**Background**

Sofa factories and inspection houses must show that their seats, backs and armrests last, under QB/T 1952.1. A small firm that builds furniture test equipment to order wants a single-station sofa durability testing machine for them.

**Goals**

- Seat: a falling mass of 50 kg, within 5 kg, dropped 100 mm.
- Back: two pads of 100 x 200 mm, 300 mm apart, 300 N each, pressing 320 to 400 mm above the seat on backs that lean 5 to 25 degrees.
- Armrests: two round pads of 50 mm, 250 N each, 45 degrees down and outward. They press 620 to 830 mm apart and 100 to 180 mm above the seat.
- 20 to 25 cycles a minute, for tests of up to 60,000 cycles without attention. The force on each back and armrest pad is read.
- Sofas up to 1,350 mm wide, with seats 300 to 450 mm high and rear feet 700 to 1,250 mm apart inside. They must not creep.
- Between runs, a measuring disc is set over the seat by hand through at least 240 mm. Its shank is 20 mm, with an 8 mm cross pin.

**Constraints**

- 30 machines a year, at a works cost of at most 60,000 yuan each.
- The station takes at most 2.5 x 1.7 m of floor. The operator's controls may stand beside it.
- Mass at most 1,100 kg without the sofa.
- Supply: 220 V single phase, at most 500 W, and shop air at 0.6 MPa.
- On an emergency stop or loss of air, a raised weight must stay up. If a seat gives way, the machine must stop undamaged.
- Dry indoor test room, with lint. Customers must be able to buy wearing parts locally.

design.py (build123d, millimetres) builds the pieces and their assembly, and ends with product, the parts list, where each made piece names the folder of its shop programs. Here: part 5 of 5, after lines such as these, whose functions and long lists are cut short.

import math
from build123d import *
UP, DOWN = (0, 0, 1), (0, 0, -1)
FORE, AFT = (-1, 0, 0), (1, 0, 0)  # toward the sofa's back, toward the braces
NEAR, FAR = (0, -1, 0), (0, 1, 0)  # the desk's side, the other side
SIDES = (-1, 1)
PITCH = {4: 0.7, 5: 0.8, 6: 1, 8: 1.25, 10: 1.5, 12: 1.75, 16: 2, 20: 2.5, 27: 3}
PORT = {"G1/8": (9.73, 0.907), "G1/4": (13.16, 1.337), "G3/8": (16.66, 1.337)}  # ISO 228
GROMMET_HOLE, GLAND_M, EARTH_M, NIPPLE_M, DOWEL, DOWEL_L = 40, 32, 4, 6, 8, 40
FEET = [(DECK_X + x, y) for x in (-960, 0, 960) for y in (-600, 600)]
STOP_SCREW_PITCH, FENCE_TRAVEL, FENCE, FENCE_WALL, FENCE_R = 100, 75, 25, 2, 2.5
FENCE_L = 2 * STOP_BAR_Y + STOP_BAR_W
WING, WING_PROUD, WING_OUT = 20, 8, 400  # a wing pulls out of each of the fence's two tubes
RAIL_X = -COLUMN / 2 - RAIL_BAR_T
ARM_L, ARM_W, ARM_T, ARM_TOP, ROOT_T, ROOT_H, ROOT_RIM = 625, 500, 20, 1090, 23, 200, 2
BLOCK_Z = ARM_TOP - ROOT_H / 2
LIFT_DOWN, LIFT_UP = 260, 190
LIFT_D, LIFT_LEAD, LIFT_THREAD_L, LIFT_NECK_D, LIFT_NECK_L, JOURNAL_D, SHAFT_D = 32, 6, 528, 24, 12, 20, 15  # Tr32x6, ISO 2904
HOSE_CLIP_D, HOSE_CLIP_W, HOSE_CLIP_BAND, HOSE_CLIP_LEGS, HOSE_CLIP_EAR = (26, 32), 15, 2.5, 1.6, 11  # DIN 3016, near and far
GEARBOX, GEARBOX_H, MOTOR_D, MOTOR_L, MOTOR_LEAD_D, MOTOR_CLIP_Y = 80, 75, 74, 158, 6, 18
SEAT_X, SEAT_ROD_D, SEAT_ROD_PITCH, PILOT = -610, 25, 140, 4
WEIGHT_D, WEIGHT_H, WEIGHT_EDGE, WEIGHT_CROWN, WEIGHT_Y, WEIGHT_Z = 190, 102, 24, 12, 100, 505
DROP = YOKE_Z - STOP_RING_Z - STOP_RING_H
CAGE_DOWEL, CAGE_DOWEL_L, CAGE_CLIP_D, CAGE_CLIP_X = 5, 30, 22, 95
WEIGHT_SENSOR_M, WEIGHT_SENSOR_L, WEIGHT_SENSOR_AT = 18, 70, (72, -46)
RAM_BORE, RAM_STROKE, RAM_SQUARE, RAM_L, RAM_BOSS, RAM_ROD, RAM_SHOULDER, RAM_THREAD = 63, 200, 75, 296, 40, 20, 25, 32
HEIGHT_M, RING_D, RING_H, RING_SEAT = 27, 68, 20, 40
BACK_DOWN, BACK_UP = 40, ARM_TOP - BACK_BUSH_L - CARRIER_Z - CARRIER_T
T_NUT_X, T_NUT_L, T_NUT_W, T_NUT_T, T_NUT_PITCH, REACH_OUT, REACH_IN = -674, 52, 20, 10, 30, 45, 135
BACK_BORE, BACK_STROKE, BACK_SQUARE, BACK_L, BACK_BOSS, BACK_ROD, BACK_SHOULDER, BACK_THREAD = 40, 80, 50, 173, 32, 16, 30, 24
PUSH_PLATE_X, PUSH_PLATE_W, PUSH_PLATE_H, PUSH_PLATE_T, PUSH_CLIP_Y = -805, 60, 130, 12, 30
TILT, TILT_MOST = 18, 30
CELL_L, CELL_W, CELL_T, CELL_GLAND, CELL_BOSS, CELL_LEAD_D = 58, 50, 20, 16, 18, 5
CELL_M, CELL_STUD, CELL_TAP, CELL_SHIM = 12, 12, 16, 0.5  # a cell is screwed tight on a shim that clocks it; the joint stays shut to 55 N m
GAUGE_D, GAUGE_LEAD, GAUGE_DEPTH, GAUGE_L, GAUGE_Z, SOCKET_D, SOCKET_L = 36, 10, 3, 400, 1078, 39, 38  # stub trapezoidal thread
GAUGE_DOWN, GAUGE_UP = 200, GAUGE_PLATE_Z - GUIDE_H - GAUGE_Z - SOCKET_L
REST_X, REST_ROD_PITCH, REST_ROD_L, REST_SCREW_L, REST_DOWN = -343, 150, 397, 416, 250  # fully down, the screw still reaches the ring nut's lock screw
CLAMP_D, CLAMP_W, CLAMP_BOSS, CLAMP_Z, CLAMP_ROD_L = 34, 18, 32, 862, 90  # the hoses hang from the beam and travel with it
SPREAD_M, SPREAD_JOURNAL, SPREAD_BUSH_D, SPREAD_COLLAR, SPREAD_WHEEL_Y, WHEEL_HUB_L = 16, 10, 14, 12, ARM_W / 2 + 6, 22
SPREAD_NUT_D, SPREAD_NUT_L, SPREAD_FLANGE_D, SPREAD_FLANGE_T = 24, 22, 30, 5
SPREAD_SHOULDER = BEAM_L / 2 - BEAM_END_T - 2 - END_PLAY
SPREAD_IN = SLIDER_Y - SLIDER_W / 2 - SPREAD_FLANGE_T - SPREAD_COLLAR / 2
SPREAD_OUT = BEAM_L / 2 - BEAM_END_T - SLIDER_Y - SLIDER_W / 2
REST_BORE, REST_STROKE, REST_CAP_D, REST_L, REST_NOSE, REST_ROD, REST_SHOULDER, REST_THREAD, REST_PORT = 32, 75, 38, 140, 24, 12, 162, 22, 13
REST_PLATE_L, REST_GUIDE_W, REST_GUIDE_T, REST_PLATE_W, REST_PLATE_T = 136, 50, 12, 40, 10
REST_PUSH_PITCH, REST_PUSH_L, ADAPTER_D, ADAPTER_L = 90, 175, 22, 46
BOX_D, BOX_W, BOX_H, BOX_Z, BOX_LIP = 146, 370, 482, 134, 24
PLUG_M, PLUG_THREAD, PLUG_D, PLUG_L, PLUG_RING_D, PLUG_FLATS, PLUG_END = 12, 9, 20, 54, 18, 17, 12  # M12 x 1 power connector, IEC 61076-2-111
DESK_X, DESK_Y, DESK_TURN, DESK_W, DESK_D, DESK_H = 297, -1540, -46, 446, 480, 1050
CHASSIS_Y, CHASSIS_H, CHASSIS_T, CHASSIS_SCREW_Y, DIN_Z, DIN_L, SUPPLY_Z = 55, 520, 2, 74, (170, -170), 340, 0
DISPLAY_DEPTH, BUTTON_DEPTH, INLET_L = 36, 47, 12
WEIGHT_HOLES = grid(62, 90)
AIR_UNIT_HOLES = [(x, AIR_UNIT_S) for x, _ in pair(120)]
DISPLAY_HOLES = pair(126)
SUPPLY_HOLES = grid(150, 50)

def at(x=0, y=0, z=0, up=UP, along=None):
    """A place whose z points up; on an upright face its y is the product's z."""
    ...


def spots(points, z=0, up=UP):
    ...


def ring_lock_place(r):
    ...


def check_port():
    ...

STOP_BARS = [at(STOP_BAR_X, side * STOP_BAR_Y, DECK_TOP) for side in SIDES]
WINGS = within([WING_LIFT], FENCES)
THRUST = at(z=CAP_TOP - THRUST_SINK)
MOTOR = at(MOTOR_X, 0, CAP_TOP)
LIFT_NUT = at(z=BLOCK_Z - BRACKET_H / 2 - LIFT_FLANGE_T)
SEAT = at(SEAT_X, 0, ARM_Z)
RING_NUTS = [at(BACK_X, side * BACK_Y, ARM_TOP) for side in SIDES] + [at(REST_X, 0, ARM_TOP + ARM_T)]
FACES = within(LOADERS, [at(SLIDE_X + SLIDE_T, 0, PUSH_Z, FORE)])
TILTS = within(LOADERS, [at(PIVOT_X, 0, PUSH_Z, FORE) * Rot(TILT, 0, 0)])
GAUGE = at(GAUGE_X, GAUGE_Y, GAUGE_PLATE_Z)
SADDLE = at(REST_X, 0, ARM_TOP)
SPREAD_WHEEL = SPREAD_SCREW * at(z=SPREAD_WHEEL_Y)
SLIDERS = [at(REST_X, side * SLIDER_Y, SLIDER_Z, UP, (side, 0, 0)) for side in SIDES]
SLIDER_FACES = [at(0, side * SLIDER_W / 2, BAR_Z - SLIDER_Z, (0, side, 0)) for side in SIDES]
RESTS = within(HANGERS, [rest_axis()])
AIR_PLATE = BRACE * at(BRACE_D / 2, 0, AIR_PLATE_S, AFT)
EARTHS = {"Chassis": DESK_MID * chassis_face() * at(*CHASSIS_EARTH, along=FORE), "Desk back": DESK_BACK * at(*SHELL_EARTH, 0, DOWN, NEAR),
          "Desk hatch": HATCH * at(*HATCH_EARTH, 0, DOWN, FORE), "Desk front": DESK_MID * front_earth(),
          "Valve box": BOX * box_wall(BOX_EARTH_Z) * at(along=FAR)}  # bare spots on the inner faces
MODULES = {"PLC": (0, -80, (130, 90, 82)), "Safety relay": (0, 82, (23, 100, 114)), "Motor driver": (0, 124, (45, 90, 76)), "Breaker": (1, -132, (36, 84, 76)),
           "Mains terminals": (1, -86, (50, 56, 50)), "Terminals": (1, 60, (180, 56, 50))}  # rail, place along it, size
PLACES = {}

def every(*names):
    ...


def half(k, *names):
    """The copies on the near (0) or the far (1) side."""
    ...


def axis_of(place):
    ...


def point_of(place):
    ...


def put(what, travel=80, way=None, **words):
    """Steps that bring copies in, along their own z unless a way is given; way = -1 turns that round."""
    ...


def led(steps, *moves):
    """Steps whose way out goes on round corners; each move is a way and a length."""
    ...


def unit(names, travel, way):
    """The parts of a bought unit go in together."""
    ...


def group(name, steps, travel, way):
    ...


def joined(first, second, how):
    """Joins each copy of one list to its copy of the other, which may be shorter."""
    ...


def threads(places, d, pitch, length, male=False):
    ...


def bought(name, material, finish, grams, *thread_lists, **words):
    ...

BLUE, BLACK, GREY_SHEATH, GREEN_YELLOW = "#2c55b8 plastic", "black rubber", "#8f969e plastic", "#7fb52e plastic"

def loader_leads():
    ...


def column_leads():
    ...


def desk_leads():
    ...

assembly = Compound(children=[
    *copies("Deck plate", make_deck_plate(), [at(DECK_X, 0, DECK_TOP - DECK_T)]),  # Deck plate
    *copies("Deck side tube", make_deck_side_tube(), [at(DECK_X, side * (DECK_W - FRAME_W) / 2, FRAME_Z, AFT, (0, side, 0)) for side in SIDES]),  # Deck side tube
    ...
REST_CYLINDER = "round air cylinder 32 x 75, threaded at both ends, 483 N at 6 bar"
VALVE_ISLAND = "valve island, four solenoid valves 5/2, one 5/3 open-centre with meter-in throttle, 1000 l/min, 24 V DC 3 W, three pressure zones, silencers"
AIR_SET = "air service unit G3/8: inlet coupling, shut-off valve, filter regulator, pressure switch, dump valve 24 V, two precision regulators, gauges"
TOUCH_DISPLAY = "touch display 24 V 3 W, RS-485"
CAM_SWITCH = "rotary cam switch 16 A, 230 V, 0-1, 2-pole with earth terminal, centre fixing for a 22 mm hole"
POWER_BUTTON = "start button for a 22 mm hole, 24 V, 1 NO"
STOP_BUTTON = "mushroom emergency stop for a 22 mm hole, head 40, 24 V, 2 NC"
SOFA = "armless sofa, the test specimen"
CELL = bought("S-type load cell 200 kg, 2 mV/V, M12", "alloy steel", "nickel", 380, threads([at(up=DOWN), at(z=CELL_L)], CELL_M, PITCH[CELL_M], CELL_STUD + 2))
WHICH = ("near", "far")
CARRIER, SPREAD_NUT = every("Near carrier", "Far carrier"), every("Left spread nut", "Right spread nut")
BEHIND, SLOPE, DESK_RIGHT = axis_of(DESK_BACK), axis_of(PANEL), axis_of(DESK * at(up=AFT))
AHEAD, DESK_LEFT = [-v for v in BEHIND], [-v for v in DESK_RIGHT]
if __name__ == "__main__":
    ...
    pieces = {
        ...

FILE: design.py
        "Rest piston": bought(REST_CYLINDER, "stainless steel", "chrome", 160, threads([at(z=REST_SHOULDER, up=DOWN)], 10, 1.25, REST_THREAD, True)),
        **{name: bought(f"push-in elbow {port} with flow control, {tube} mm tube, swivelling, 10 bar", "brass", "black plastic", 5 * tube, threads([at()], *PORT[port], 7, True))
           for name, port, tube in (("Back elbow", "G1/4", 8), ("Rest elbow", "G1/8", 6))},
        "Seat elbow": bought("push-in branch elbow G3/8, 10 mm and 4 mm tube, swivelling, 10 bar", "brass", "black plastic", 50, threads([at()], *PORT["G3/8"], 7, True)),
        "Seat check": bought("pilot-operated check valve G3/8, banjo, pilot for 4 mm tube, 10 bar", "brass", "nickel", 130, threads([at()], *PORT["G3/8"], 7, True),
                             threads([check_port()], *PORT["G3/8"], 10)),
        "Weight sensor": bought("laser distance sensor M18 x 1, 50 to 350 mm, 24 V, 4 to 20 mA, class 1, with lock nut, lead and plug", "brass", "nickel", 70,
                                threads([at(up=DOWN)], WEIGHT_SENSOR_M, 1, ARM_T, True)),
        "Seat exhaust": bought("push-in elbow G3/8 with quick exhaust and silencer, 10 mm tube, swivelling, 10 bar", "brass", "black plastic", 80,
                               threads([at()], *PORT["G3/8"], 7, True)),
        "Back cell": CELL,
        "Rest cell": CELL,
        "Back sensor": bought("inductive block sensor 24 V, 8 mm", "PBT", "black plastic", 90),
        "Spread bush": bought("flanged sintered bronze bush 10 x 14 x 16", "sintered bronze", "bronze", 10),
        "Cage bush": bought("flanged sintered bush 25 x 32 x 25, flange 39 x 3.5", "sintered bronze SINT-A50, oil-soaked", "bronze", 60.7),
        **{name: bought("wrapped composite bush 12 x 14 x 15", "mild steel strip with sintered bronze and PTFE lining", "tin-plated steel", 4.6)
           for name in ("Push liner", "Rest liner")},
        **{name: bought(f"wrapped composite bush {size}", "mild steel strip with sintered bronze and PTFE lining", "tin-plated steel", grams)
           for name, size, grams in (("Sleeve liner", "25 x 28 x 15", 14.1), ("Rod liner", "25 x 28 x 16.5, flange 35 x 1.5", 19.3),
                                     ("Back liner", "20 x 23 x 16.5, flange 30 x 1.5", 15.8))},
        "Slider bush": bought("oil-soaked plain bearing ISO 2795 16 x 22 x 25", "sintered bronze", "bronze", 30),
        "Spread collar": bought("set collar DIN 705 A 16", "steel", "steel", 38, threads([at(14, 0, 0, AFT)], 6, 1, 6)),
        "Spread wheel": bought("disc handwheel 80, bore 10, steel hub", "bakelite", "black plastic", 140, threads([at(13, 0, 7, AFT)], 5, 0.8, 8)),
        "Manifold": bought(VALVE_ISLAND, "aluminium", "aluminium", 1200),
        "Valve": bought(VALVE_ISLAND, "aluminium", "dark grey paint", 200),
        "Junction box": bought("junction box, 16 keyed M12 sockets, 24 V 12 A, multi-pole plug", "PBT", "grey plastic", 450),
        "Motor plug": bought("power connector M12 T-coded, cable plug with pins, 63 V DC 12 A, screw terminals 1.5 mm2, grip for a cable of 5 to 8", "PA6", "black plastic", 30,
                             threads([at()], PLUG_M, 1, PLUG_THREAD, True)),
        "Motor socket": bought("power connector M12 T-coded, cable socket, 63 V DC 12 A, screw terminals 1.5 mm2, grip for a cable of 5 to 8", "PA6", "black plastic", 30,
                               threads([at(up=DOWN)], PLUG_M, 1, PLUG_THREAD + 1)),
        "Air unit": bought(AIR_SET, "aluminium", "aluminium", 2100, threads(spots([(x, 0) for x, _ in AIR_UNIT_HOLES], 0, DOWN), 6, 1, 12)),
        "Regulator knob": bought(AIR_SET, "acetal", "black plastic", 20),
        "Box grommet": bought("rubber grommet for a 40 mm hole, 40 x 32, 1.5 mm panel", "rubber", "black rubber", 6),
        "Loom gland": bought("nylon gland M32 x 1.5 with dome nut and seal, for a loom of 20", "PA6", "grey plastic", 32, threads([at()], GLAND_M, 1.5, 9, True)),
        "Gland nut": bought("gland lock nut M32 x 1.5", "PA6", "grey plastic", 5.5, threads([at(up=DOWN)], GLAND_M, 1.5, 7)),
        **{name: bought(f"rubber-lined P-clip DIN 3016, cable clamp {d} x {HOSE_CLIP_W}, M6", "steel", "zinc steel", round(4 + 0.45 * d))
           for name, d in zip(("Near hose clip", "Far hose clip", "Lead clip", "Cage clip", "Cell clip", "Plug clip"),
                              (*HOSE_CLIP_D, MOTOR_LEAD_D, CAGE_CLIP_D, CELL_LEAD_D, PLUG_D))},
        "Hose clamp": bought("rubber-lined hinged pipe clamp 32 to 35, boss M8, as a cable clamp", "steel", "zinc steel", 50, threads([at(z=CLAMP_BOSS)], 8, 1.25, 12)),
        "Loom wrap": bought("spiral cable wrap for a loom of 20", "polyethylene", GREY_SHEATH, 12, flexible=True),
        "Window trim": bought("rectangular rubber edge grommet 80 x 60, 1.5 mm panel", "rubber", "black rubber", 6),
        **{name: bought("nylon cable tie, 4.8 wide", "PA6", "black plastic", 1, flexible=True) for name in ("Near cable tie", "Far cable tie", "Tube tie")},
        "Power supply": bought("enclosed power supply 24 V 350 W, 14.6 A, 215 x 115 x 30", "aluminium", "aluminium", 760, threads(spots(SUPPLY_HOLES, 0, DOWN), 4, 0.7, 7)),
        "DIN rail": bought("top-hat rail EN 60715 35 x 7.5 x 340", "steel", "zinc steel", 110),
        "PLC": bought("PLC 24 V 10 W, 16 inputs, one of 4 to 20 mA, 14 outputs 0.5 A, RS-485, rail clip", "PC", "grey plastic", 550),
        "Amplifier": bought("load cell amplifier, 6 channels, 24 V 3 W, RS-485, keyed M12 sockets, shielded wall case", "aluminium", "aluminium", 520),
        "Safety relay": bought("safety relay 24 V 2 W, two channels, 3 NO 8 A, rail clip", "PC", "yellow plastic", 190),
        "Motor driver": bought("reversing DC motor driver 24 V 15 A, limited to 8 A, rail clip", "PC", "black plastic", 220),
        "Terminals": bought("terminal block row for 24 V, 36 ways, 2.5 mm2, 24 A, with fuse blocks 2 A, 2 A and 10 A, rail clip", "PA6", "grey plastic", 300),
        "Mains terminals": bought("terminal block row for 230 V, 10 ways, L, N and earth, 24 A, with end plates and cover, rail clip", "PA6", "grey plastic", 110),
        "Main switch": bought(CAM_SWITCH, "PA6", "black plastic", 90, threads([at(z=10)], 22, 1.5, 10, True)),
        "Main switch knob": bought(CAM_SWITCH, "PA6", "black plastic", 5),
        "Breaker": bought("circuit breaker, 2 poles, C6, 230 V, rail clip", "PC", "white plastic", 220),
        "Earth tag": bought("ring terminal M4, 1.5 mm2, earth", "copper", "tin", 1),
        "Display": bought(TOUCH_DISPLAY, "ABS", "#9d9a94 plastic", 240, threads(spots(DISPLAY_HOLES), 4, 0.7, 8, True)),
        "Screen": bought(TOUCH_DISPLAY, "acrylic", "#a9b2e6 plastic", 10),
        "Power button": bought(POWER_BUTTON, "PA6", "black plastic", 25, threads([at()], 22, 1.5, 13, True)),
        "Power button cap": bought(POWER_BUTTON, "PA6", "#8e2420 plastic", 4),
        "Stop button": bought(STOP_BUTTON, "PA6", "#d9a02c plastic", 42, threads([at()], 22, 1.5, 13, True)),
        "Stop button head": bought(STOP_BUTTON, "PA6", "#d0261f plastic", 14),
        **{name: bought("panel nut M22 x 1.5", "PA6", "grey plastic", 4, threads([at(up=DOWN)], 22, 1.5, 6)) for name in ("Button nut", "Main switch nut")},
        "Mains inlet": bought("round keyed mains inlet M20 x 1.5, 2 poles and earth, 250 V 16 A", "PA6", "black plastic", 18,
                              threads([at()], 20, 1.5, INLET_L, True)),
        "Inlet nut": bought("inlet lock nut M20 x 1.5", "PA6", "black plastic", 3, threads([at(up=DOWN)], 20, 1.5, 5)),
        "Sofa body": bought(SOFA, "foam", "#dcd8d2 plastic", 24000, prop=True),
        "Sofa cushion": bought(SOFA, "foam", "#dcd8d2 plastic", 5000, prop=True),
        "Sofa stand": bought(SOFA, "aluminium", "chrome", 2200, prop=True),
    }
    pieces["Spread screw"]["threads"] = threads([at(z=-SPREAD_COLLAR), at(z=SPREAD_COLLAR, up=DOWN)], SPREAD_M, 2, round(SPREAD_SHOULDER) - SPREAD_COLLAR, True)
    pieces["Cell adapter"]["threads"] = threads([at(up=DOWN)], 10, 1.25, 14) + threads([at(z=ADAPTER_L)], CELL_M, PITCH[CELL_M], CELL_TAP)
    pieces["Back push plate"]["threads"] = threads([at(up=DOWN)], 12, 1.25, PUSH_PLATE_T)
    pieces["Rest push plate"]["threads"] = threads([at(up=DOWN)], 10, 1.25, REST_PLATE_T)
    pieces["Ring nut"]["threads"] = threads([at(z=RING_H)], HEIGHT_M, 3, RING_H + ARM_T + 7) + threads([ring_lock_place(RING_D / 2)], 6, 1, (RING_D - HEIGHT_M) / 2)
    pieces["Rest pad"]["threads"] = threads([at(up=DOWN)], CELL_M, PITCH[CELL_M], 21)
    for name in ("Left spread nut", "Right spread nut"):
        pieces[name]["threads"] = threads([at(z=SPREAD_FLANGE_T)], SPREAD_M, 2, SPREAD_FLANGE_T + SPREAD_NUT_L)

    def slide(name, on, moves, place, axis, low, high, **words):
        return {"name": name, "type": "slide", "on": on, "moves": moves, "at": point_of(place), "axis": list(axis), "range": [low, high], **words}

    def hinge(name, on, moves, place, axis, **words):
        return {"name": name, "type": "hinge", "on": on, "moves": moves, "at": point_of(place), "axis": list(axis), **words}

    def turns(low, high, lead):
        return [360 * low / lead, 360 * high / lead]

    def stop(joint, value, *between):
        return {"joint": joint, "at": value, "between": list(between)}

    def screwed(follows, drive, lead, *between, **words):
        return {"follows": follows, "drive": drive, "ratio": lead / 360, "between": list(between), **words}

    bodies = {
        "frame": ["Deck plate-1"],  # also the free-standing desk, and the buttons and knobs of bought units
        "fence": every("Stop bar", "Stop fence"),
        "lift screw": every("Lift screw", "Bearing ring", "Bearing grub screw", "Thrust race", "Thrust nut") + half(0, "Sprocket", "Key", "Sprocket screw"),
        "motor shaft": every("Motor shaft") + half(1, "Sprocket", "Key", "Sprocket screw"),
        "arm": every("Arm top", "Arm root", "Arm web", "Rail block", "Block screw", "Bracket screw", "Nut bracket", "Lift nut", "Lift nut screw", "Seat sleeve",
                     "Stop ring", "Seat cylinder", "Seat elbow", "Seat cylinder screw", "Cage side", "Cage floor", "Cage screw", "Rod bush",
                     "Back bush", "Gauge post", "Post screw", "Gauge plate", "Gauge plate screw", "Gauge guide", "Guide screw", "Gauge key", "Saddle",
                     "Saddle dowel", "Saddle screw", "Seat check", "Seat exhaust", "Hose post", "Grease nipple", "Cage dowel", "Cage bush", "Cage clip",
                     "Cage clip screw", "Weight sensor", "Sleeve liner", "Back liner", "Rod liner",
                     "Yoke prop", "Prop screw") + half(1, "Near hose clip", "Far hose clip", "Hose clip screw"),
        "seat ram": every("Seat piston", "Ram collar", "Ram cup", "Ram buffer"),
        "seat weight": every("Seat weight", "Weight plate", "Weight screw", "Seat rod", "Seat rod screw", "Yoke", "Yoke screw"),
        "gauge wheel": every("Gauge nut", "Gauge hub", "Gauge spoke", "Hub screw"),
        "gauge screw": every("Gauge screw"),
        "rest nut": ["Ring nut-3", "Ring nut clip-3", "Ring lock screw-3"],
        "rest beam": every("Beam", "Rest height screw", "Rest rod", "Rest rod screw", "Rest rod clip", "Beam end", "Beam screw", "Slide bar", "Bar screw", "Spread bush",
                           "Clamp rod", "Clamp nut", "Hose clamp", "Tube tie"),
        "spread screw": every("Spread screw", "Spread collar", "Collar screw", "Spread wheel", "Wheel screw"),
    }
    # The armrest beam lies between the arm's webs, so its pads are 550 to 930 apart, with their stroke.
    joints = [
        slide("lift", "frame", "arm", at(RAIL_X, 0, BLOCK_Z), UP, -LIFT_DOWN, LIFT_UP),
        hinge("lift screw", "frame", "lift screw", THRUST, DOWN),
        hinge("lift motor", "frame", "motor shaft", MOTOR, DOWN),
        slide("seat ram", "arm", "seat ram", SEAT, UP, -RAM_STROKE, 0),
        slide("seat drop", "arm", "seat weight", SEAT, UP, -DROP, 0),
        hinge("gauge wheel", "arm", "gauge wheel", GAUGE, DOWN, range=turns(-GAUGE_DOWN, GAUGE_UP, GAUGE_LEAD), holds_by=["Gauge key-1", "Gauge screw-1"]),
        slide("gauge", "arm", "gauge screw", GAUGE, UP, -GAUGE_DOWN, GAUGE_UP, holds_by=["Gauge key-1", "Gauge screw-1"]),
        hinge("rest nut", "arm", "rest nut", RING_NUTS[2], DOWN, range=turns(-REST_DOWN, 0, PITCH[HEIGHT_M]), holds_by=["Ring lock screw-3", "Rest height screw-1"]),
        slide("rest height", "arm", "rest beam", SADDLE, UP, -REST_DOWN, 0),
        hinge("spread wheel", "rest beam", "spread screw", SPREAD_WHEEL, NEAR, range=turns(-SPREAD_IN, SPREAD_OUT, PITCH[SPREAD_M]),
              holds_by=["Slider lock screw-3", "Slide bar-1"]),
        slide("fence", "frame", "fence", STOP_BARS[0], AFT, -FENCE_TRAVEL, FENCE_TRAVEL, holds_by=["Stop bar-1", "Stop washer-1"]),
    ]
    stops = [
        stop("lift", -LIFT_DOWN, "Nut bracket-1", "Lift stop-1"), stop("lift", LIFT_UP, "Nut bracket-1", "Lift stop-2"),
        *[stop("seat ram", end, "Seat piston-1", "Seat cylinder-1") for end in (-RAM_STROKE, 0)],
        stop("seat drop", -DROP, "Yoke-1", "Stop ring-1"),
        stop("gauge", -GAUGE_DOWN, "Gauge screw-1", "Gauge key-1"), stop("gauge", GAUGE_UP, "Gauge screw-1", "Gauge guide-1"),
        stop("rest height", -REST_DOWN, "Rest rod clip-3", "Rod liner-2"), stop("rest height", 0, "Rest rod clip-1", "Rod liner-1"),
        stop("fence", -FENCE_TRAVEL, "Stop bar-1", "Stop screw-2"), stop("fence", FENCE_TRAVEL, "Stop bar-1", "Stop screw-1"),
    ]
    # The motor turns the chain, the chain the screw, and the screw lifts the arm; they are listed from the arm backward
    couples = [
        {"follows": "lift screw", "drive": "lift", "ratio": 360 / LIFT_LEAD, "between": ["Lift screw-1", "Lift nut-1"]},
        {"follows": "lift motor", "drive": "lift screw", "between": ["Sprocket-2", "Sprocket-1"], "belt": "Chain-1"},
        screwed("gauge", "gauge wheel", GAUGE_LEAD, "Gauge screw-1", "Gauge nut-1"),
        screwed("rest height", "rest nut", PITCH[HEIGHT_M], "Rest height screw-1", "Ring nut-3"),
    ]

    # 12 N m at 60 rpm on a lead of 6, at 30% efficiency, lifts 3.7 kN at 6 mm/s; the loaded arm weighs 2.3 kN, and the thread locks itself.
    # A cylinder is rated at 70% of its force at 6 bar. The island throttles the seat's lift to 250 mm/s, so that the weight is not thrown;
    # through the quick exhaust the ram drops at 1200 mm/s, and would stay ahead of the falling weight for 290, more than its stroke.
    drives = [
        {"joint": "lift", "by": ["Gearbox-1", "Motor shaft-1"], "rated": 3700, "peak": 4200, "speed": 6},
        {"joint": "seat ram", "by": ["Seat cylinder-1", "Seat piston-1"], "rated": 1300, "peak": 1870, "speed": 1200},
    ]
    back_order, rest_order = [], []
    for k, side in enumerate(WHICH):
        n, out = k + 1, axis_of(RESTS[k])
        bodies |= {
            f"{side} back nut": [f"Ring nut-{n}", f"Ring nut clip-{n}", f"Ring lock screw-{n}"],
            f"{side} wing": half(k, "Fence wing", "Fence hook", "Wing washer", "Wing screw"),
            f"{side} carrier": [CARRIER[k]] + half(k, "Back height screw", "Back rod", "Back rod screw", "Back rod clip"),
            f"{side} back bracket": half(k, "Back slide", "Back face", "Back gusset", "Slot nut", "Reach bolt", "Push bush", "Push liner", "Back cylinder",
                                         "Back cylinder screw", "Back elbow", "Back sensor", "Sensor screw"),
            f"{side} back ram": half(k, "Back piston", "Piston nut", "Back push plate", "Back push rod", "Back push screw", "Tilt lug", "Lug screw",
                                     "Cell clip", "Cell clip screw"),
            f"{side} back pad": half(k, "Tilt tongue", "Pivot washer", "Pivot screw", "Tongue stud", "Tongue shim", "Back cell", "Cell screw", "Pad plate",
                                     "Back pad", "Pad screw"),
            f"{side} slider": [SPREAD_NUT[k]] + half(k, "Slider", "Slider bush", "Slider lock screw", "Hanger", "Hanger screw", "Rest cylinder", "Rest elbow",
                                                     "Rest guide plate", "Rest bush", "Rest liner", "Tail lock screw", "Nose lock screw"),
            f"{side} rest ram": half(k, "Rest piston", "Rest push plate", "Rest push rod", "Rest push screw", "Cell adapter", "Adapter stud", "Rest cell",
                                     "Adapter shim", "Rest stud", "Rest disc", "Rest pad"),
        }
        joints += [
            slide(f"{side} wing", "fence", f"{side} wing", WINGS[k], (0, SIDES[k], 0), 0, WING_OUT, holds_by=[f"Stop fence-{n}", f"Wing washer-{n}"],
                  after={"fence": FENCE_TRAVEL}),
            hinge(f"{side} back nut", "arm", f"{side} back nut", RING_NUTS[k], DOWN, range=turns(-BACK_DOWN, BACK_UP, PITCH[HEIGHT_M]),
                  holds_by=[f"Ring lock screw-{n}", f"Back height screw-{n}"]),
            slide(f"{side} back height", "arm", f"{side} carrier", RING_NUTS[k], UP, -BACK_DOWN, BACK_UP),
            slide(f"{side} back reach", f"{side} carrier", f"{side} back bracket", PLACES["Slot nut"][k], FORE, -REACH_IN, REACH_OUT, holds_by=[f"Back slide-{n}", CARRIER[k]]),
            slide(f"{side} back push", f"{side} back bracket", f"{side} back ram", FACES[k], FORE, 0, BACK_STROKE),
            hinge(f"{side} pad tilt", f"{side} back ram", f"{side} back pad", TILTS[k], NEAR, range=[-TILT, TILT_MOST - TILT], holds_by=[f"Tilt tongue-{n}", f"Tilt lug-{n}"]),
            slide(f"{side} spread", "rest beam", f"{side} slider", SLIDERS[k] * SLIDER_FACES[0], (0, SIDES[k], 0), -SPREAD_IN, SPREAD_OUT),
            slide(f"{side} rest push", f"{side} slider", f"{side} rest ram", RESTS[k], out, 0, REST_STROKE),
        ]
        stops += [
            *[stop(f"{side} wing", end, f"Wing screw-{n}", f"Stop fence-{n}") for end in (0, WING_OUT)],
            stop(f"{side} back height", -BACK_DOWN, f"Back rod clip-{2 * n}", f"Back liner-{4 * n - 1}"), stop(f"{side} back height", BACK_UP, CARRIER[k], f"Back liner-{4 * n}"),
            *[stop(f"{side} back reach", end, f"Slot nut-{n}", CARRIER[k]) for end in (-REACH_IN, REACH_OUT)],
            *[stop(f"{side} back push", end, f"Back piston-{n}", f"Back cylinder-{n}") for end in (0, BACK_STROKE)],
            *[stop(f"{side} pad tilt", end, f"Tilt tongue-{n}", f"Tilt lug-{n}") for end in (-TILT, TILT_MOST - TILT)],
            stop(f"{side} spread", -SPREAD_IN, SPREAD_NUT[k], "Spread collar-1"), stop(f"{side} spread", SPREAD_OUT, f"Slider-{n}", f"Beam end-{n}"),
            *[stop(f"{side} rest push", end, f"Rest piston-{n}", f"Rest cylinder-{n}") for end in (0, REST_STROKE)],
        ]
        couples += [
            screwed(f"{side} back height", f"{side} back nut", PITCH[HEIGHT_M], f"Back height screw-{n}", f"Ring nut-{n}"),
            screwed(f"{side} spread", "spread wheel", PITCH[SPREAD_M], SPREAD_NUT[k], "Spread screw-1", left=k == 0),
        ]
        # The regulators are set to 2.4 bar for 300 N at the back, and to 3.1 bar for 250 N at the armrests.
        drives += [
            {"joint": f"{side} back push", "by": [f"Back cylinder-{n}", f"Back piston-{n}"], "rated": 525, "peak": 754, "speed": 300},
            {"joint": f"{side} rest push", "by": [f"Rest cylinder-{n}", f"Rest piston-{n}"], "rated": 335, "peak": 483, "speed": 300},
        ]

        def own(name, travel=80, way=None):
            return put(half(k, name), travel, way)

        def lined(name, liner):
            """Each bush is pressed in and reamed to H7 again before it takes its two liners, whose PTFE can't be reamed."""
            return own(name, 60) + own(liner, 30)

        bracket = [
            *own("Back slide"), *own("Back face", 60, DOWN), *own("Back gusset", 60, DOWN), *lined("Push bush", "Push liner"),
            *unit(half(k, "Back cylinder", "Back piston"), 200, AFT),
            *own("Back cylinder screw"), *own("Back elbow"), *own("Back sensor"), *own("Sensor screw"), *own("Piston nut"),
            *group(f"{side} push plate", [*own("Back push plate"), *own("Tilt lug"), *own("Lug screw"), *own("Cell clip"), *own("Cell clip screw")], 80, FORE),
            *own("Back push rod", 240), *own("Back push screw"),
            *group(f"{side} pad", [*own("Back cell"), *own("Pad plate"), *own("Cell screw"), *own("Back pad"), *own("Pad screw"),
                                   *own("Tongue stud", 40, -1), *own("Tongue shim", 40), *own("Tilt tongue", 40, axis_of(TILTS[k] * at(up=DOWN)))], 80, FORE),
            *own("Pivot washer"), *own("Pivot screw"),
        ]
        back_order += [
            *group(f"{side} back loader", [*put([CARRIER[k]]), *own("Back height screw"), *own("Back rod"), *own("Back rod screw"), *own("Slot nut"),
                                           *group(f"{side} slide", bracket[:3], 60, DOWN), *own("Reach bolt"), *bracket[3:]], 330, DOWN),
            *own("Back rod clip"),
        ]
        rest_order += group(f"{side} armrest loader", [
            *own("Slider"), *own("Slider bush"), *put([SPREAD_NUT[k]]), *own("Slider lock screw"), *own("Hanger", 80, DOWN), *own("Hanger screw"),
            *unit(half(k, "Rest cylinder", "Rest piston"), 60, out), *own("Tail lock screw", 30),
            *group(f"{side} guide plate", [*own("Rest guide plate"), *lined("Rest bush", "Rest liner")], 100, out), *own("Nose lock screw", 30),
            *own("Rest push rod", 200, -1), *own("Rest push plate"), *own("Rest push screw"), *own("Cell adapter"), *own("Adapter stud"),
            *own("Adapter shim"), *own("Rest cell"), *own("Rest stud"), *own("Rest disc"), *own("Rest pad"), *own("Rest elbow", 40)], 290, (0, SIDES[k], 0))

    def rail_group(k):
        names = [name for name, (rail, _, _) in MODULES.items() if rail == k]
        return group(f"rail {k + 1}", [*put([f"DIN rail-{k + 1}"]), *[step for name in names for step in put(name, DIN_L, DESK_LEFT)]], 60, BEHIND)

    def earthed(name):
        """A sheet with its earth stud, tag, washer and nut."""
        n = list(EARTHS).index(name) + 1
        return [*put(name), *put([f"Earth stud-{n}"], 20, -1), *[step for part in ("tag", "washer", "nut") for step in put([f"Earth {part}-{n}"], 20)]]

    def hose_clips(k):
        return [*put(half(k, "Near hose clip", "Far hose clip"), 30), *put(half(k, "Hose clip screw"), 30)]

    order = [
        *put("Deck plate"), *put("Deck side tube", 60, DOWN), *put("Deck end tube", 60, DOWN), *put("Deck cross tube", 60, DOWN), *put("Foot boss", 60, DOWN),
        *[step for n in range(1, len(FEET) + 1) for step in group(f"foot {n}", [*put([f"Levelling foot-{n}"]), *put([f"Foot nut-{n}"], 60, UP)], 60, DOWN)],
        *group("fence", [*put(["Stop fence-1"]), *put(["Stop fence-2"], 60, AFT), *put("Stop bar", 60, FORE),
                         *[step for k, way in enumerate((NEAR, FAR))
                           for step in group(f"wing {k + 1}", [*put(half(k, "Fence wing")), *put(half(k, "Fence hook"), 40, way)], FENCE_L + 20, way)],
                         *put("Wing washer"), *put("Wing screw")], 60, UP),
        *put("Stop washer"), *put("Stop screw"),
        *group("columns", [*put(["Column tube-1"]), *put("Tie plate", 60, FAR), *put(["Column tube-2"], 60, FAR), *put("Column foot", 60, DOWN),
                           *put("Column head"), *put("Rail bar")], 60, UP),
        *put("Column screw"), *put("Column dowel"), *put("Lift stop"), *put("Limit switch"), *put("Lead clip"), *put("Lead clip screw"),
        *group("valve box", [*earthed("Valve box"), *put("Amplifier stud", 20, -1), *put("Plug standoff", 40, -1), *led(put("Box clinch nut", 20), (UP, BOX_H)),
                             *put(["Box end-1"], 40, DOWN), *put(["Box end-2"]), *put("Box grommet", 20), *put("Window trim", 20)], 100, AFT),
        *put("Box screw"), *unit(every("Manifold", "Valve"), 200, AFT), *put("Junction box", 200), *put("Wall screw"),
        *group("motor plug", [*put("Motor plug"), *put("Plug clip", 60, FAR)], 200, AFT), *put("Plug clip screw", 150), *led(put("Motor socket", 15), (AFT, 200)),
        *led(put("Amplifier", 15), (FAR, 10), (AFT, 200)), *put("Amplifier nut", 200), *put("Box standoff", 150), *hose_clips(0), *put("Box cover"), *put("Cover screw"),
        *[step for k in (0, 1) for step in group(f"brace {k + 1}", [*put(half(k, "Brace tube")), *put(half(k, "Brace pad"), 40, FORE),
                                                                    *put(half(k, "Brace shoe"), 40, DOWN)], 100, AFT)],
        *put("Brace screw"), *put("Shoe screw"),
        *put("Rail"), *put("Rail screw"), *put("Rail block", 420, DOWN),
        *group("arm", [*put("Arm top"), *put("Arm root", 60, AFT), *put("Arm web", 60, DOWN), *put("Seat sleeve"), *put("Sleeve liner", 60), *put("Stop ring"),
                       *put("Back bush"), *put("Back liner", 60),
                       *put(["Ring nut-1", "Ring nut-2"]), *put(["Ring nut clip-1", "Ring nut clip-2"], 20),
                       *group("nut bracket", [*put("Nut bracket"), *put("Hose post", 40, DOWN), *hose_clips(1)], 60, AFT),
                       *put("Bracket screw"), *put("Lift nut", 80, DOWN), *put("Lift nut screw"), *put("Grease nipple", 30)], 250, FORE),
        *put("Block screw"), *put("Lift screw", 750, lead=LIFT_LEAD, at=point_of(LIFT_NUT)),
        *unit(half(0, "Bearing housing", "Bearing ring"), 60, DOWN), *put(half(0, "Bearing screw")),
        *group("cap", [*put("Cap plate"), *unit(half(1, "Bearing housing", "Bearing ring"), 60, DOWN), *put(half(1, "Bearing screw"))], 140, UP),
        *put("Cap screw"), *unit(every("Thrust washer", "Thrust race"), 80, UP), *put(["Thrust nut-1"]), *put(["Thrust nut-2"]), *put("Bearing grub screw", 12),
        *put("Motor plate"), *put("Motor plate screw"), *unit(every("Gearbox", "Motor can", "Motor shaft"), 60, DOWN),
        *put("Motor washer"), *put("Motor screw"),
        *put("Key", 20), *put("Sprocket", 60, UP), *put("Sprocket screw", 20), {"put": ["Chain-1"], "in_place": "wound"},
        *put("Guard standoff"), *group("guard", [*put("Guard band"), *put("Guard top")], 100, UP), *put("Guard screw"),
        *put("Gauge post"), *put("Post screw"),
        *unit(every("Seat cylinder", "Seat piston"), 280, DOWN), *put("Seat cylinder screw"), *put("Seat elbow", 40),
        *group("check valve", [*put("Seat check"), *put("Seat exhaust", 40)], 40, FAR),
        *put("Ram collar"), *put("Ram cup"), *put("Ram buffer"),
        *put("Cage side", 200, DOWN), *put(half(0, "Cage dowel")), *put(half(0, "Cage screw")),
        *group("cage floor", [*put("Cage floor"), *put("Cage bush"), *put("Weight sensor"), *put("Cage clip"), *put("Cage clip screw")], 100, DOWN),
        *put(half(1, "Cage dowel")), *put("Seat rod", 560), *put(half(1, "Cage screw")),
        *put("Weight plate", 60, DOWN), *put("Seat rod screw"), *put("Yoke"), *put("Yoke screw"),
        *back_order, *put("Seat weight", 60, DOWN), *put("Weight screw", 50),
        *group("saddle", [*put("Saddle"), *put("Rod bush"), *put("Rod liner", 60), *put(["Ring nut-3"]), *put(["Ring nut clip-3"], 20)], 60, UP),
        *put("Saddle dowel"), *put("Saddle screw"),
        *led(group("armrest beam", [
            *put("Spread screw"), *put("Spread collar", 300), *put("Collar screw"), *rest_order, *put("Slide bar", 430),
            *[step for k in (0, 1) for step in group(f"beam end {k + 1}", [*put(half(k, "Beam end")), *put(half(k, "Spread bush"))], 80, (0, SIDES[k], 0))],
            *put("Bar screw"),
            *group("beam", [*put("Beam"), *put("Rest height screw"), *put("Rest rod"), *put("Rest rod screw"), *put(half(0, "Rest rod clip"), 320),
                            *put("Clamp rod"), *put("Clamp nut")], 120, UP),
            *put("Beam screw"), *put("Hose clamp", 80, DOWN), *put("Spread wheel"), *put("Wheel screw", 30)], 460, DOWN), (NEAR, 800)),
        *put(half(1, "Rest rod clip")), *put("Ring lock screw", 25),
        *group("gauge", [*put("Gauge plate"), *put("Gauge nut", 80, DOWN), *put("Gauge guide", 60, DOWN), *put("Guide screw"),
                         *group("gauge wheel", [*put("Gauge hub"), *put("Gauge spoke")], 60, UP), *put("Hub screw", 30),
                         *put("Gauge screw", 300, DOWN, lead=GAUGE_LEAD, at=point_of(GAUGE)), *put("Gauge key")], 200, UP),
        *put("Gauge plate screw"), *put("Yoke prop", 80, UP), *put("Prop screw"),
        *group("air unit", [*put("Air plate"), *unit(every("Air unit", "Regulator knob"), 60, axis_of(AIR_PLATE)), *put("Air unit screw")], 80, axis_of(AIR_PLATE)),
        *put("Air plate screw"), {"put": every("Near cable tie", "Far cable tie", "Tube tie"), "in_place": "tied"}, {"put": ["Loom wrap-1"], "in_place": "wound"},
        *group("desk", [
            *put("Desk skin"), *group("tray", [*put("Panel tray"), *put("Tray clinch nut")], 40, [-v for v in SLOPE]), *put("Desk right side"), *put("Desk left side"),
            *[step for k in (0, 1) for step in group(f"post {k + 1}", [*put(half(k, "Desk post")), *put(half(k, "Post clinch nut"))], 120, AHEAD)],
            *put("Desk floor", 40, DOWN), *group("desk back", [*earthed("Desk back"), *put("Hatch clinch nut")], 60, BEHIND),
            *group("plinth", [*put("Desk plinth"), *put("Desk foot", 25)], 40, DOWN), *led(put("Plinth screw", 160), (BEHIND, DESK_D)),
            *led(unit(every("Main switch", "Main switch knob"), 50, AHEAD), (DOWN, 100), (BEHIND, 200)), *put("Main switch nut"),
            *group("front", earthed("Desk front"), 80, AHEAD), *led(put("Front screw", 40), (BEHIND, 150), (UP, 90), (BEHIND, DESK_D)), *put("Rating plate", 30, AHEAD),
            *led(group("chassis", [*earthed("Chassis"), *put("Chassis clinch nut"),
                                   *group("supply", [*put("Supply plate"), *put("Power supply"), *put("Supply screw")], 60, BEHIND), *put("Supply plate screw"),
                                   *rail_group(0), *rail_group(1), *put("DIN screw")], 60, BEHIND), (UP, 90), (BEHIND, DESK_D)),
            *led(put("Chassis screw", 40), (BEHIND, 150), (UP, 90), (BEHIND, DESK_D)),
            *group("panel", [*put("Control panel"), *unit(every("Display", "Screen"), 60, SLOPE), *put("Display nut"),
                             *unit(every("Power button", "Power button cap"), 60, SLOPE), *unit(every("Stop button", "Stop button head"), 60, SLOPE),
                             *put("Button nut")], 100, SLOPE),
            *put("Panel screw"), *put("Loom gland"), *put("Mains inlet"), *led(put("Gland nut", 30) + put("Inlet nut", 30), (UP, 150), (BEHIND, 100)),
            *group("hatch", earthed("Desk hatch"), 80, BEHIND), *put("Hatch screw")], 100, UP),
        *unit(every("Sofa body", "Sofa cushion", "Sofa stand"), 100, NEAR),
    ]

    joins = [
        *[join for name in ("Deck side tube", "Deck end tube", "Deck cross tube", "Foot boss") for join in joined(name, "Deck plate", "weld")],  # all welds are MIG
        *joined(every("Stop bar") + ["Stop fence-2"], ["Stop fence-1"], "weld"), *joined("Fence hook", "Fence wing", "weld"),
        *[join for name in ("Column foot", "Column head", "Rail bar") for join in joined(name, "Column tube", "weld")],
        *[join for tube in every("Column tube") for join in joined("Tie plate", [tube], "weld")],
        *joined("Brace pad", "Brace tube", "weld"), *joined("Brace shoe", "Brace tube", "weld"), *joined("Guard top", "Guard band", "weld"),
        *joined("Arm root", "Arm top", "weld"), *joined("Arm web", "Arm top", "weld"), *joined("Arm web", "Arm root", "weld"),
        *joined("Back face", "Back slide", "weld"), *joined("Back gusset", "Back slide", "weld"), *joined("Back gusset", "Back face", "weld"),
        *joined("Gauge spoke", "Gauge hub", "weld"), *joined("Hose post", "Nut bracket", "weld"), *joined("Box end", "Valve box", "weld"),
        *[join for name in ("Desk skin", "Desk floor", "Desk back") for join in joined(every("Desk left side", "Desk right side"), name, "weld")],
        *joined("Desk post", every("Desk left side", "Desk right side"), "weld"), *joined("Panel tray", "Desk skin", "weld"),
        *joined("Seat sleeve", "Arm top", "press"), *joined("Back bush", "Arm top", "press"), *joined("Rod bush", "Saddle", "press"),
        *joined("Cage bush", "Cage floor", "press"), *joined("Push bush", "Back face", "press"), *joined("Rest bush", "Rest guide plate", "press"),
        *joined("Push liner", "Push bush", "press"), *joined("Rest liner", "Rest bush", "press"),
        *joined("Sleeve liner", "Seat sleeve", "press"), *joined("Back liner", "Back bush", "press"), *joined("Rod liner", "Rod bush", "press"),
        *joined("Slider bush", "Slider", "press"), *joined(SPREAD_NUT, "Slider", "press"),
        *joined("Spread bush", "Beam end", "press"), *joined("Box clinch nut", "Valve box", "press"), *joined("Post clinch nut", "Desk post", "press"),
        *joined("Hatch clinch nut", "Desk back", "press"), *joined("Tray clinch nut", "Panel tray", "press"),
        *joined("Chassis clinch nut", "Chassis", "press"), *joined("Earth stud", every(*EARTHS), "press"), *joined("Amplifier stud", "Valve box", "press"),
        *joined("Column dowel", "Column foot", "press"), *joined("Plug standoff", "Valve box", "press"), *joined("Plug clip", "Motor plug", "clamp"),
        *joined("Cage dowel", every("Arm top", "Cage floor"), "press"), *joined("Saddle dowel", "Saddle", "press"),  # m6 in H7, drawn at the nominal size
        *joined("Sofa stand", "Deck plate", "rests"),
        # Threads that the test shakes have a thread lock that can be undone, which is listed as glue
        *joined("Back height screw", CARRIER, "glue"), *joined("Rest height screw", "Beam", "glue"),
        *[join for screw, into in (("Seat rod screw", "Seat rod"), ("Yoke screw", "Seat rod"), ("Seat cylinder screw", "Seat cylinder"), ("Back rod screw", "Back rod"),
                                   ("Rest rod screw", "Rest rod"), ("Back push screw", "Back push rod"), ("Rest push screw", "Rest push rod"), ("Lug screw", "Tilt lug"),
                                   ("Cell screw", "Back cell"), ("Rest stud", "Rest disc"), ("Sprocket screw", "Sprocket"), ("Hub screw", "Gauge hub"),
                                   ("Tongue stud", "Tilt tongue"), ("Tongue stud", "Back cell"), ("Adapter stud", "Cell adapter"), ("Adapter stud", "Rest cell"),
                                   ("Ram buffer", "Ram cup"))
          for join in joined(screw, into, "glue")],
        *[[screw, f"Seat weight-{1 + (y > 0)}", "glue"] for screw, (_, y) in zip(every("Weight screw"), WEIGHT_HOLES)],
        *joined("Stop ring", "Seat sleeve", "glue"), *joined("Rating plate", "Desk front", "glue"),
        *[[f"{name}-1", f"DIN rail-{rail + 1}", "clamp"] for name, (rail, _, _) in MODULES.items()],
    ]

    product = {
        "name": "Sofa durability testing machine",
        "yearly": 30,
        "pieces": pieces,
        "bodies": bodies,
        "joins": joins,
        "joints": joints,
        "stops": stops,
        "couples": couples,
        "followers": [{"joint": "seat drop", "between": ["Yoke-1", "Ram buffer-1"], "toward": -1}],
        "drives": drives,
        "tools": [{"on": "Seat weight-1", "at": [SEAT_X, 0, WEIGHT_Z], "payload_kg": 50}],
        # Supply rails
        #   220 V, 2 A: mains inlet, main switch, mains terminals, two-pole breaker C6, power supply. The covered mains block stands 30 from the 24 V row.
        #   Earth: from the mains terminals to the supply, to studs on chassis, shell, hatch and front, and through the loom straight to the valve box's stud.
        #   24 V, 14.6 A: power supply, fuse 2 A, to PLC, amplifier, display, sensors and safety relay (1 A in all).
        #   24 V behind the safety relay: fuse 10 A for the motor driver (8 A), fuse 2 A for six valve coils and the dump valve (0.9 A).
        #   Air: service unit, three hoses, one to each zone of the valve island: back 2.4 bar, armrests 3.1 bar, seat 6 bar.
        # Loads and inputs; the grey loom has 23 cores (motor 2, coils 8, sensors 10, bus 2, earth 1), which with feed and fuses fill 31 of the row's 36 ways
        #   Lift motor, 7 A, 8 A at most: motor driver, terminal row (24 A), a cable of its own in the loom, motor socket and plug (12 A) in the valve box,
        #     lead along the braces; 2 x 1.5 mm2 all the way. The screw locks itself, so there is no brake.
        #   Junction box: sensors, coils and bus only. The T-coded motor plug fits none of its sockets.
        #   Seat cylinder: the 5/3 valve on two PLC outputs, two tubes of 10. One cable reaches all coils of the island.
        #   Back and armrest cylinders: a 5/2 valve each on a PLC output, two tubes each, of 8 and of 6.
        #   Four load cells: a shielded cable each to the amplifier in the valve box, which sends their readings on the bus; a free socket takes the measuring probe.
        #   Two limit switches, two reed switches, two back sensors, pressure switch, start button: PLC inputs, a cable each. Start also resets the safety relay.
        #   Touch display: test, cycle count, drop height, and hold-to-run keys for the lift.
        #   Weight sensor: the PLC's analogue input. The arm lets the weight down on the seat at 6 mm/s; the sensor finds the seat and sets the arm for the drop.
        #     No drop is made before a seat is found, and the test ends when the yoke touches the stop rings.
        #   Stop button: both channels of the safety relay, which cuts motor and coils and vents the air. The check valve in the cylinder's lower port opens
        #     only while the upper tube is under pressure, so it then shuts and holds the ram, as it does if a tube comes off.
        "cables": loader_leads() + column_leads() + desk_leads(),
        "order": order,
        "show": [
            {"move": {"lift": 150, "near wing": 147, "far wing": 147, "gauge wheel": -6 * 360, "rest nut": -20 * 360, "spread wheel": 45 * 360}, "seconds": 1.2},
            {"move": {"lift": 30, "gauge wheel": 0, "near back nut": -10 * 360, "far back nut": -10 * 360}, "seconds": 1},
            {"move": {"seat ram": -90}, "seconds": 0.2},
            {"move": {"near back push": 60, "near rest push": REST_STROKE, "far rest push": REST_STROKE}, "seconds": 0.6},
            {"move": {"near back push": 0, "far back push": 60}, "seconds": 0.6},
            {"move": {"far back push": 0, "near rest push": 0, "far rest push": 0}, "seconds": 0.5},
            {"move": {"seat ram": 0}, "seconds": 0.6},
            {"move": {"lift": 0, "near wing": 0, "far wing": 0, "rest nut": 0, "spread wheel": 0, "near back nut": 0, "far back nut": 0}, "seconds": 1},
        ],
        "spec": {
            "grams": 930000,
            "volts": 220,
            "watts": 400,
            "loads": [*[{"on": pad, "newtons": 300, "way": list(AFT)} for pad in every("Back pad")],
                      *[{"on": pad, "newtons": 250, "way": axis_of(rest * at(up=DOWN))} for pad, rest in zip(every("Rest pad"), RESTS)]],
        },
    }
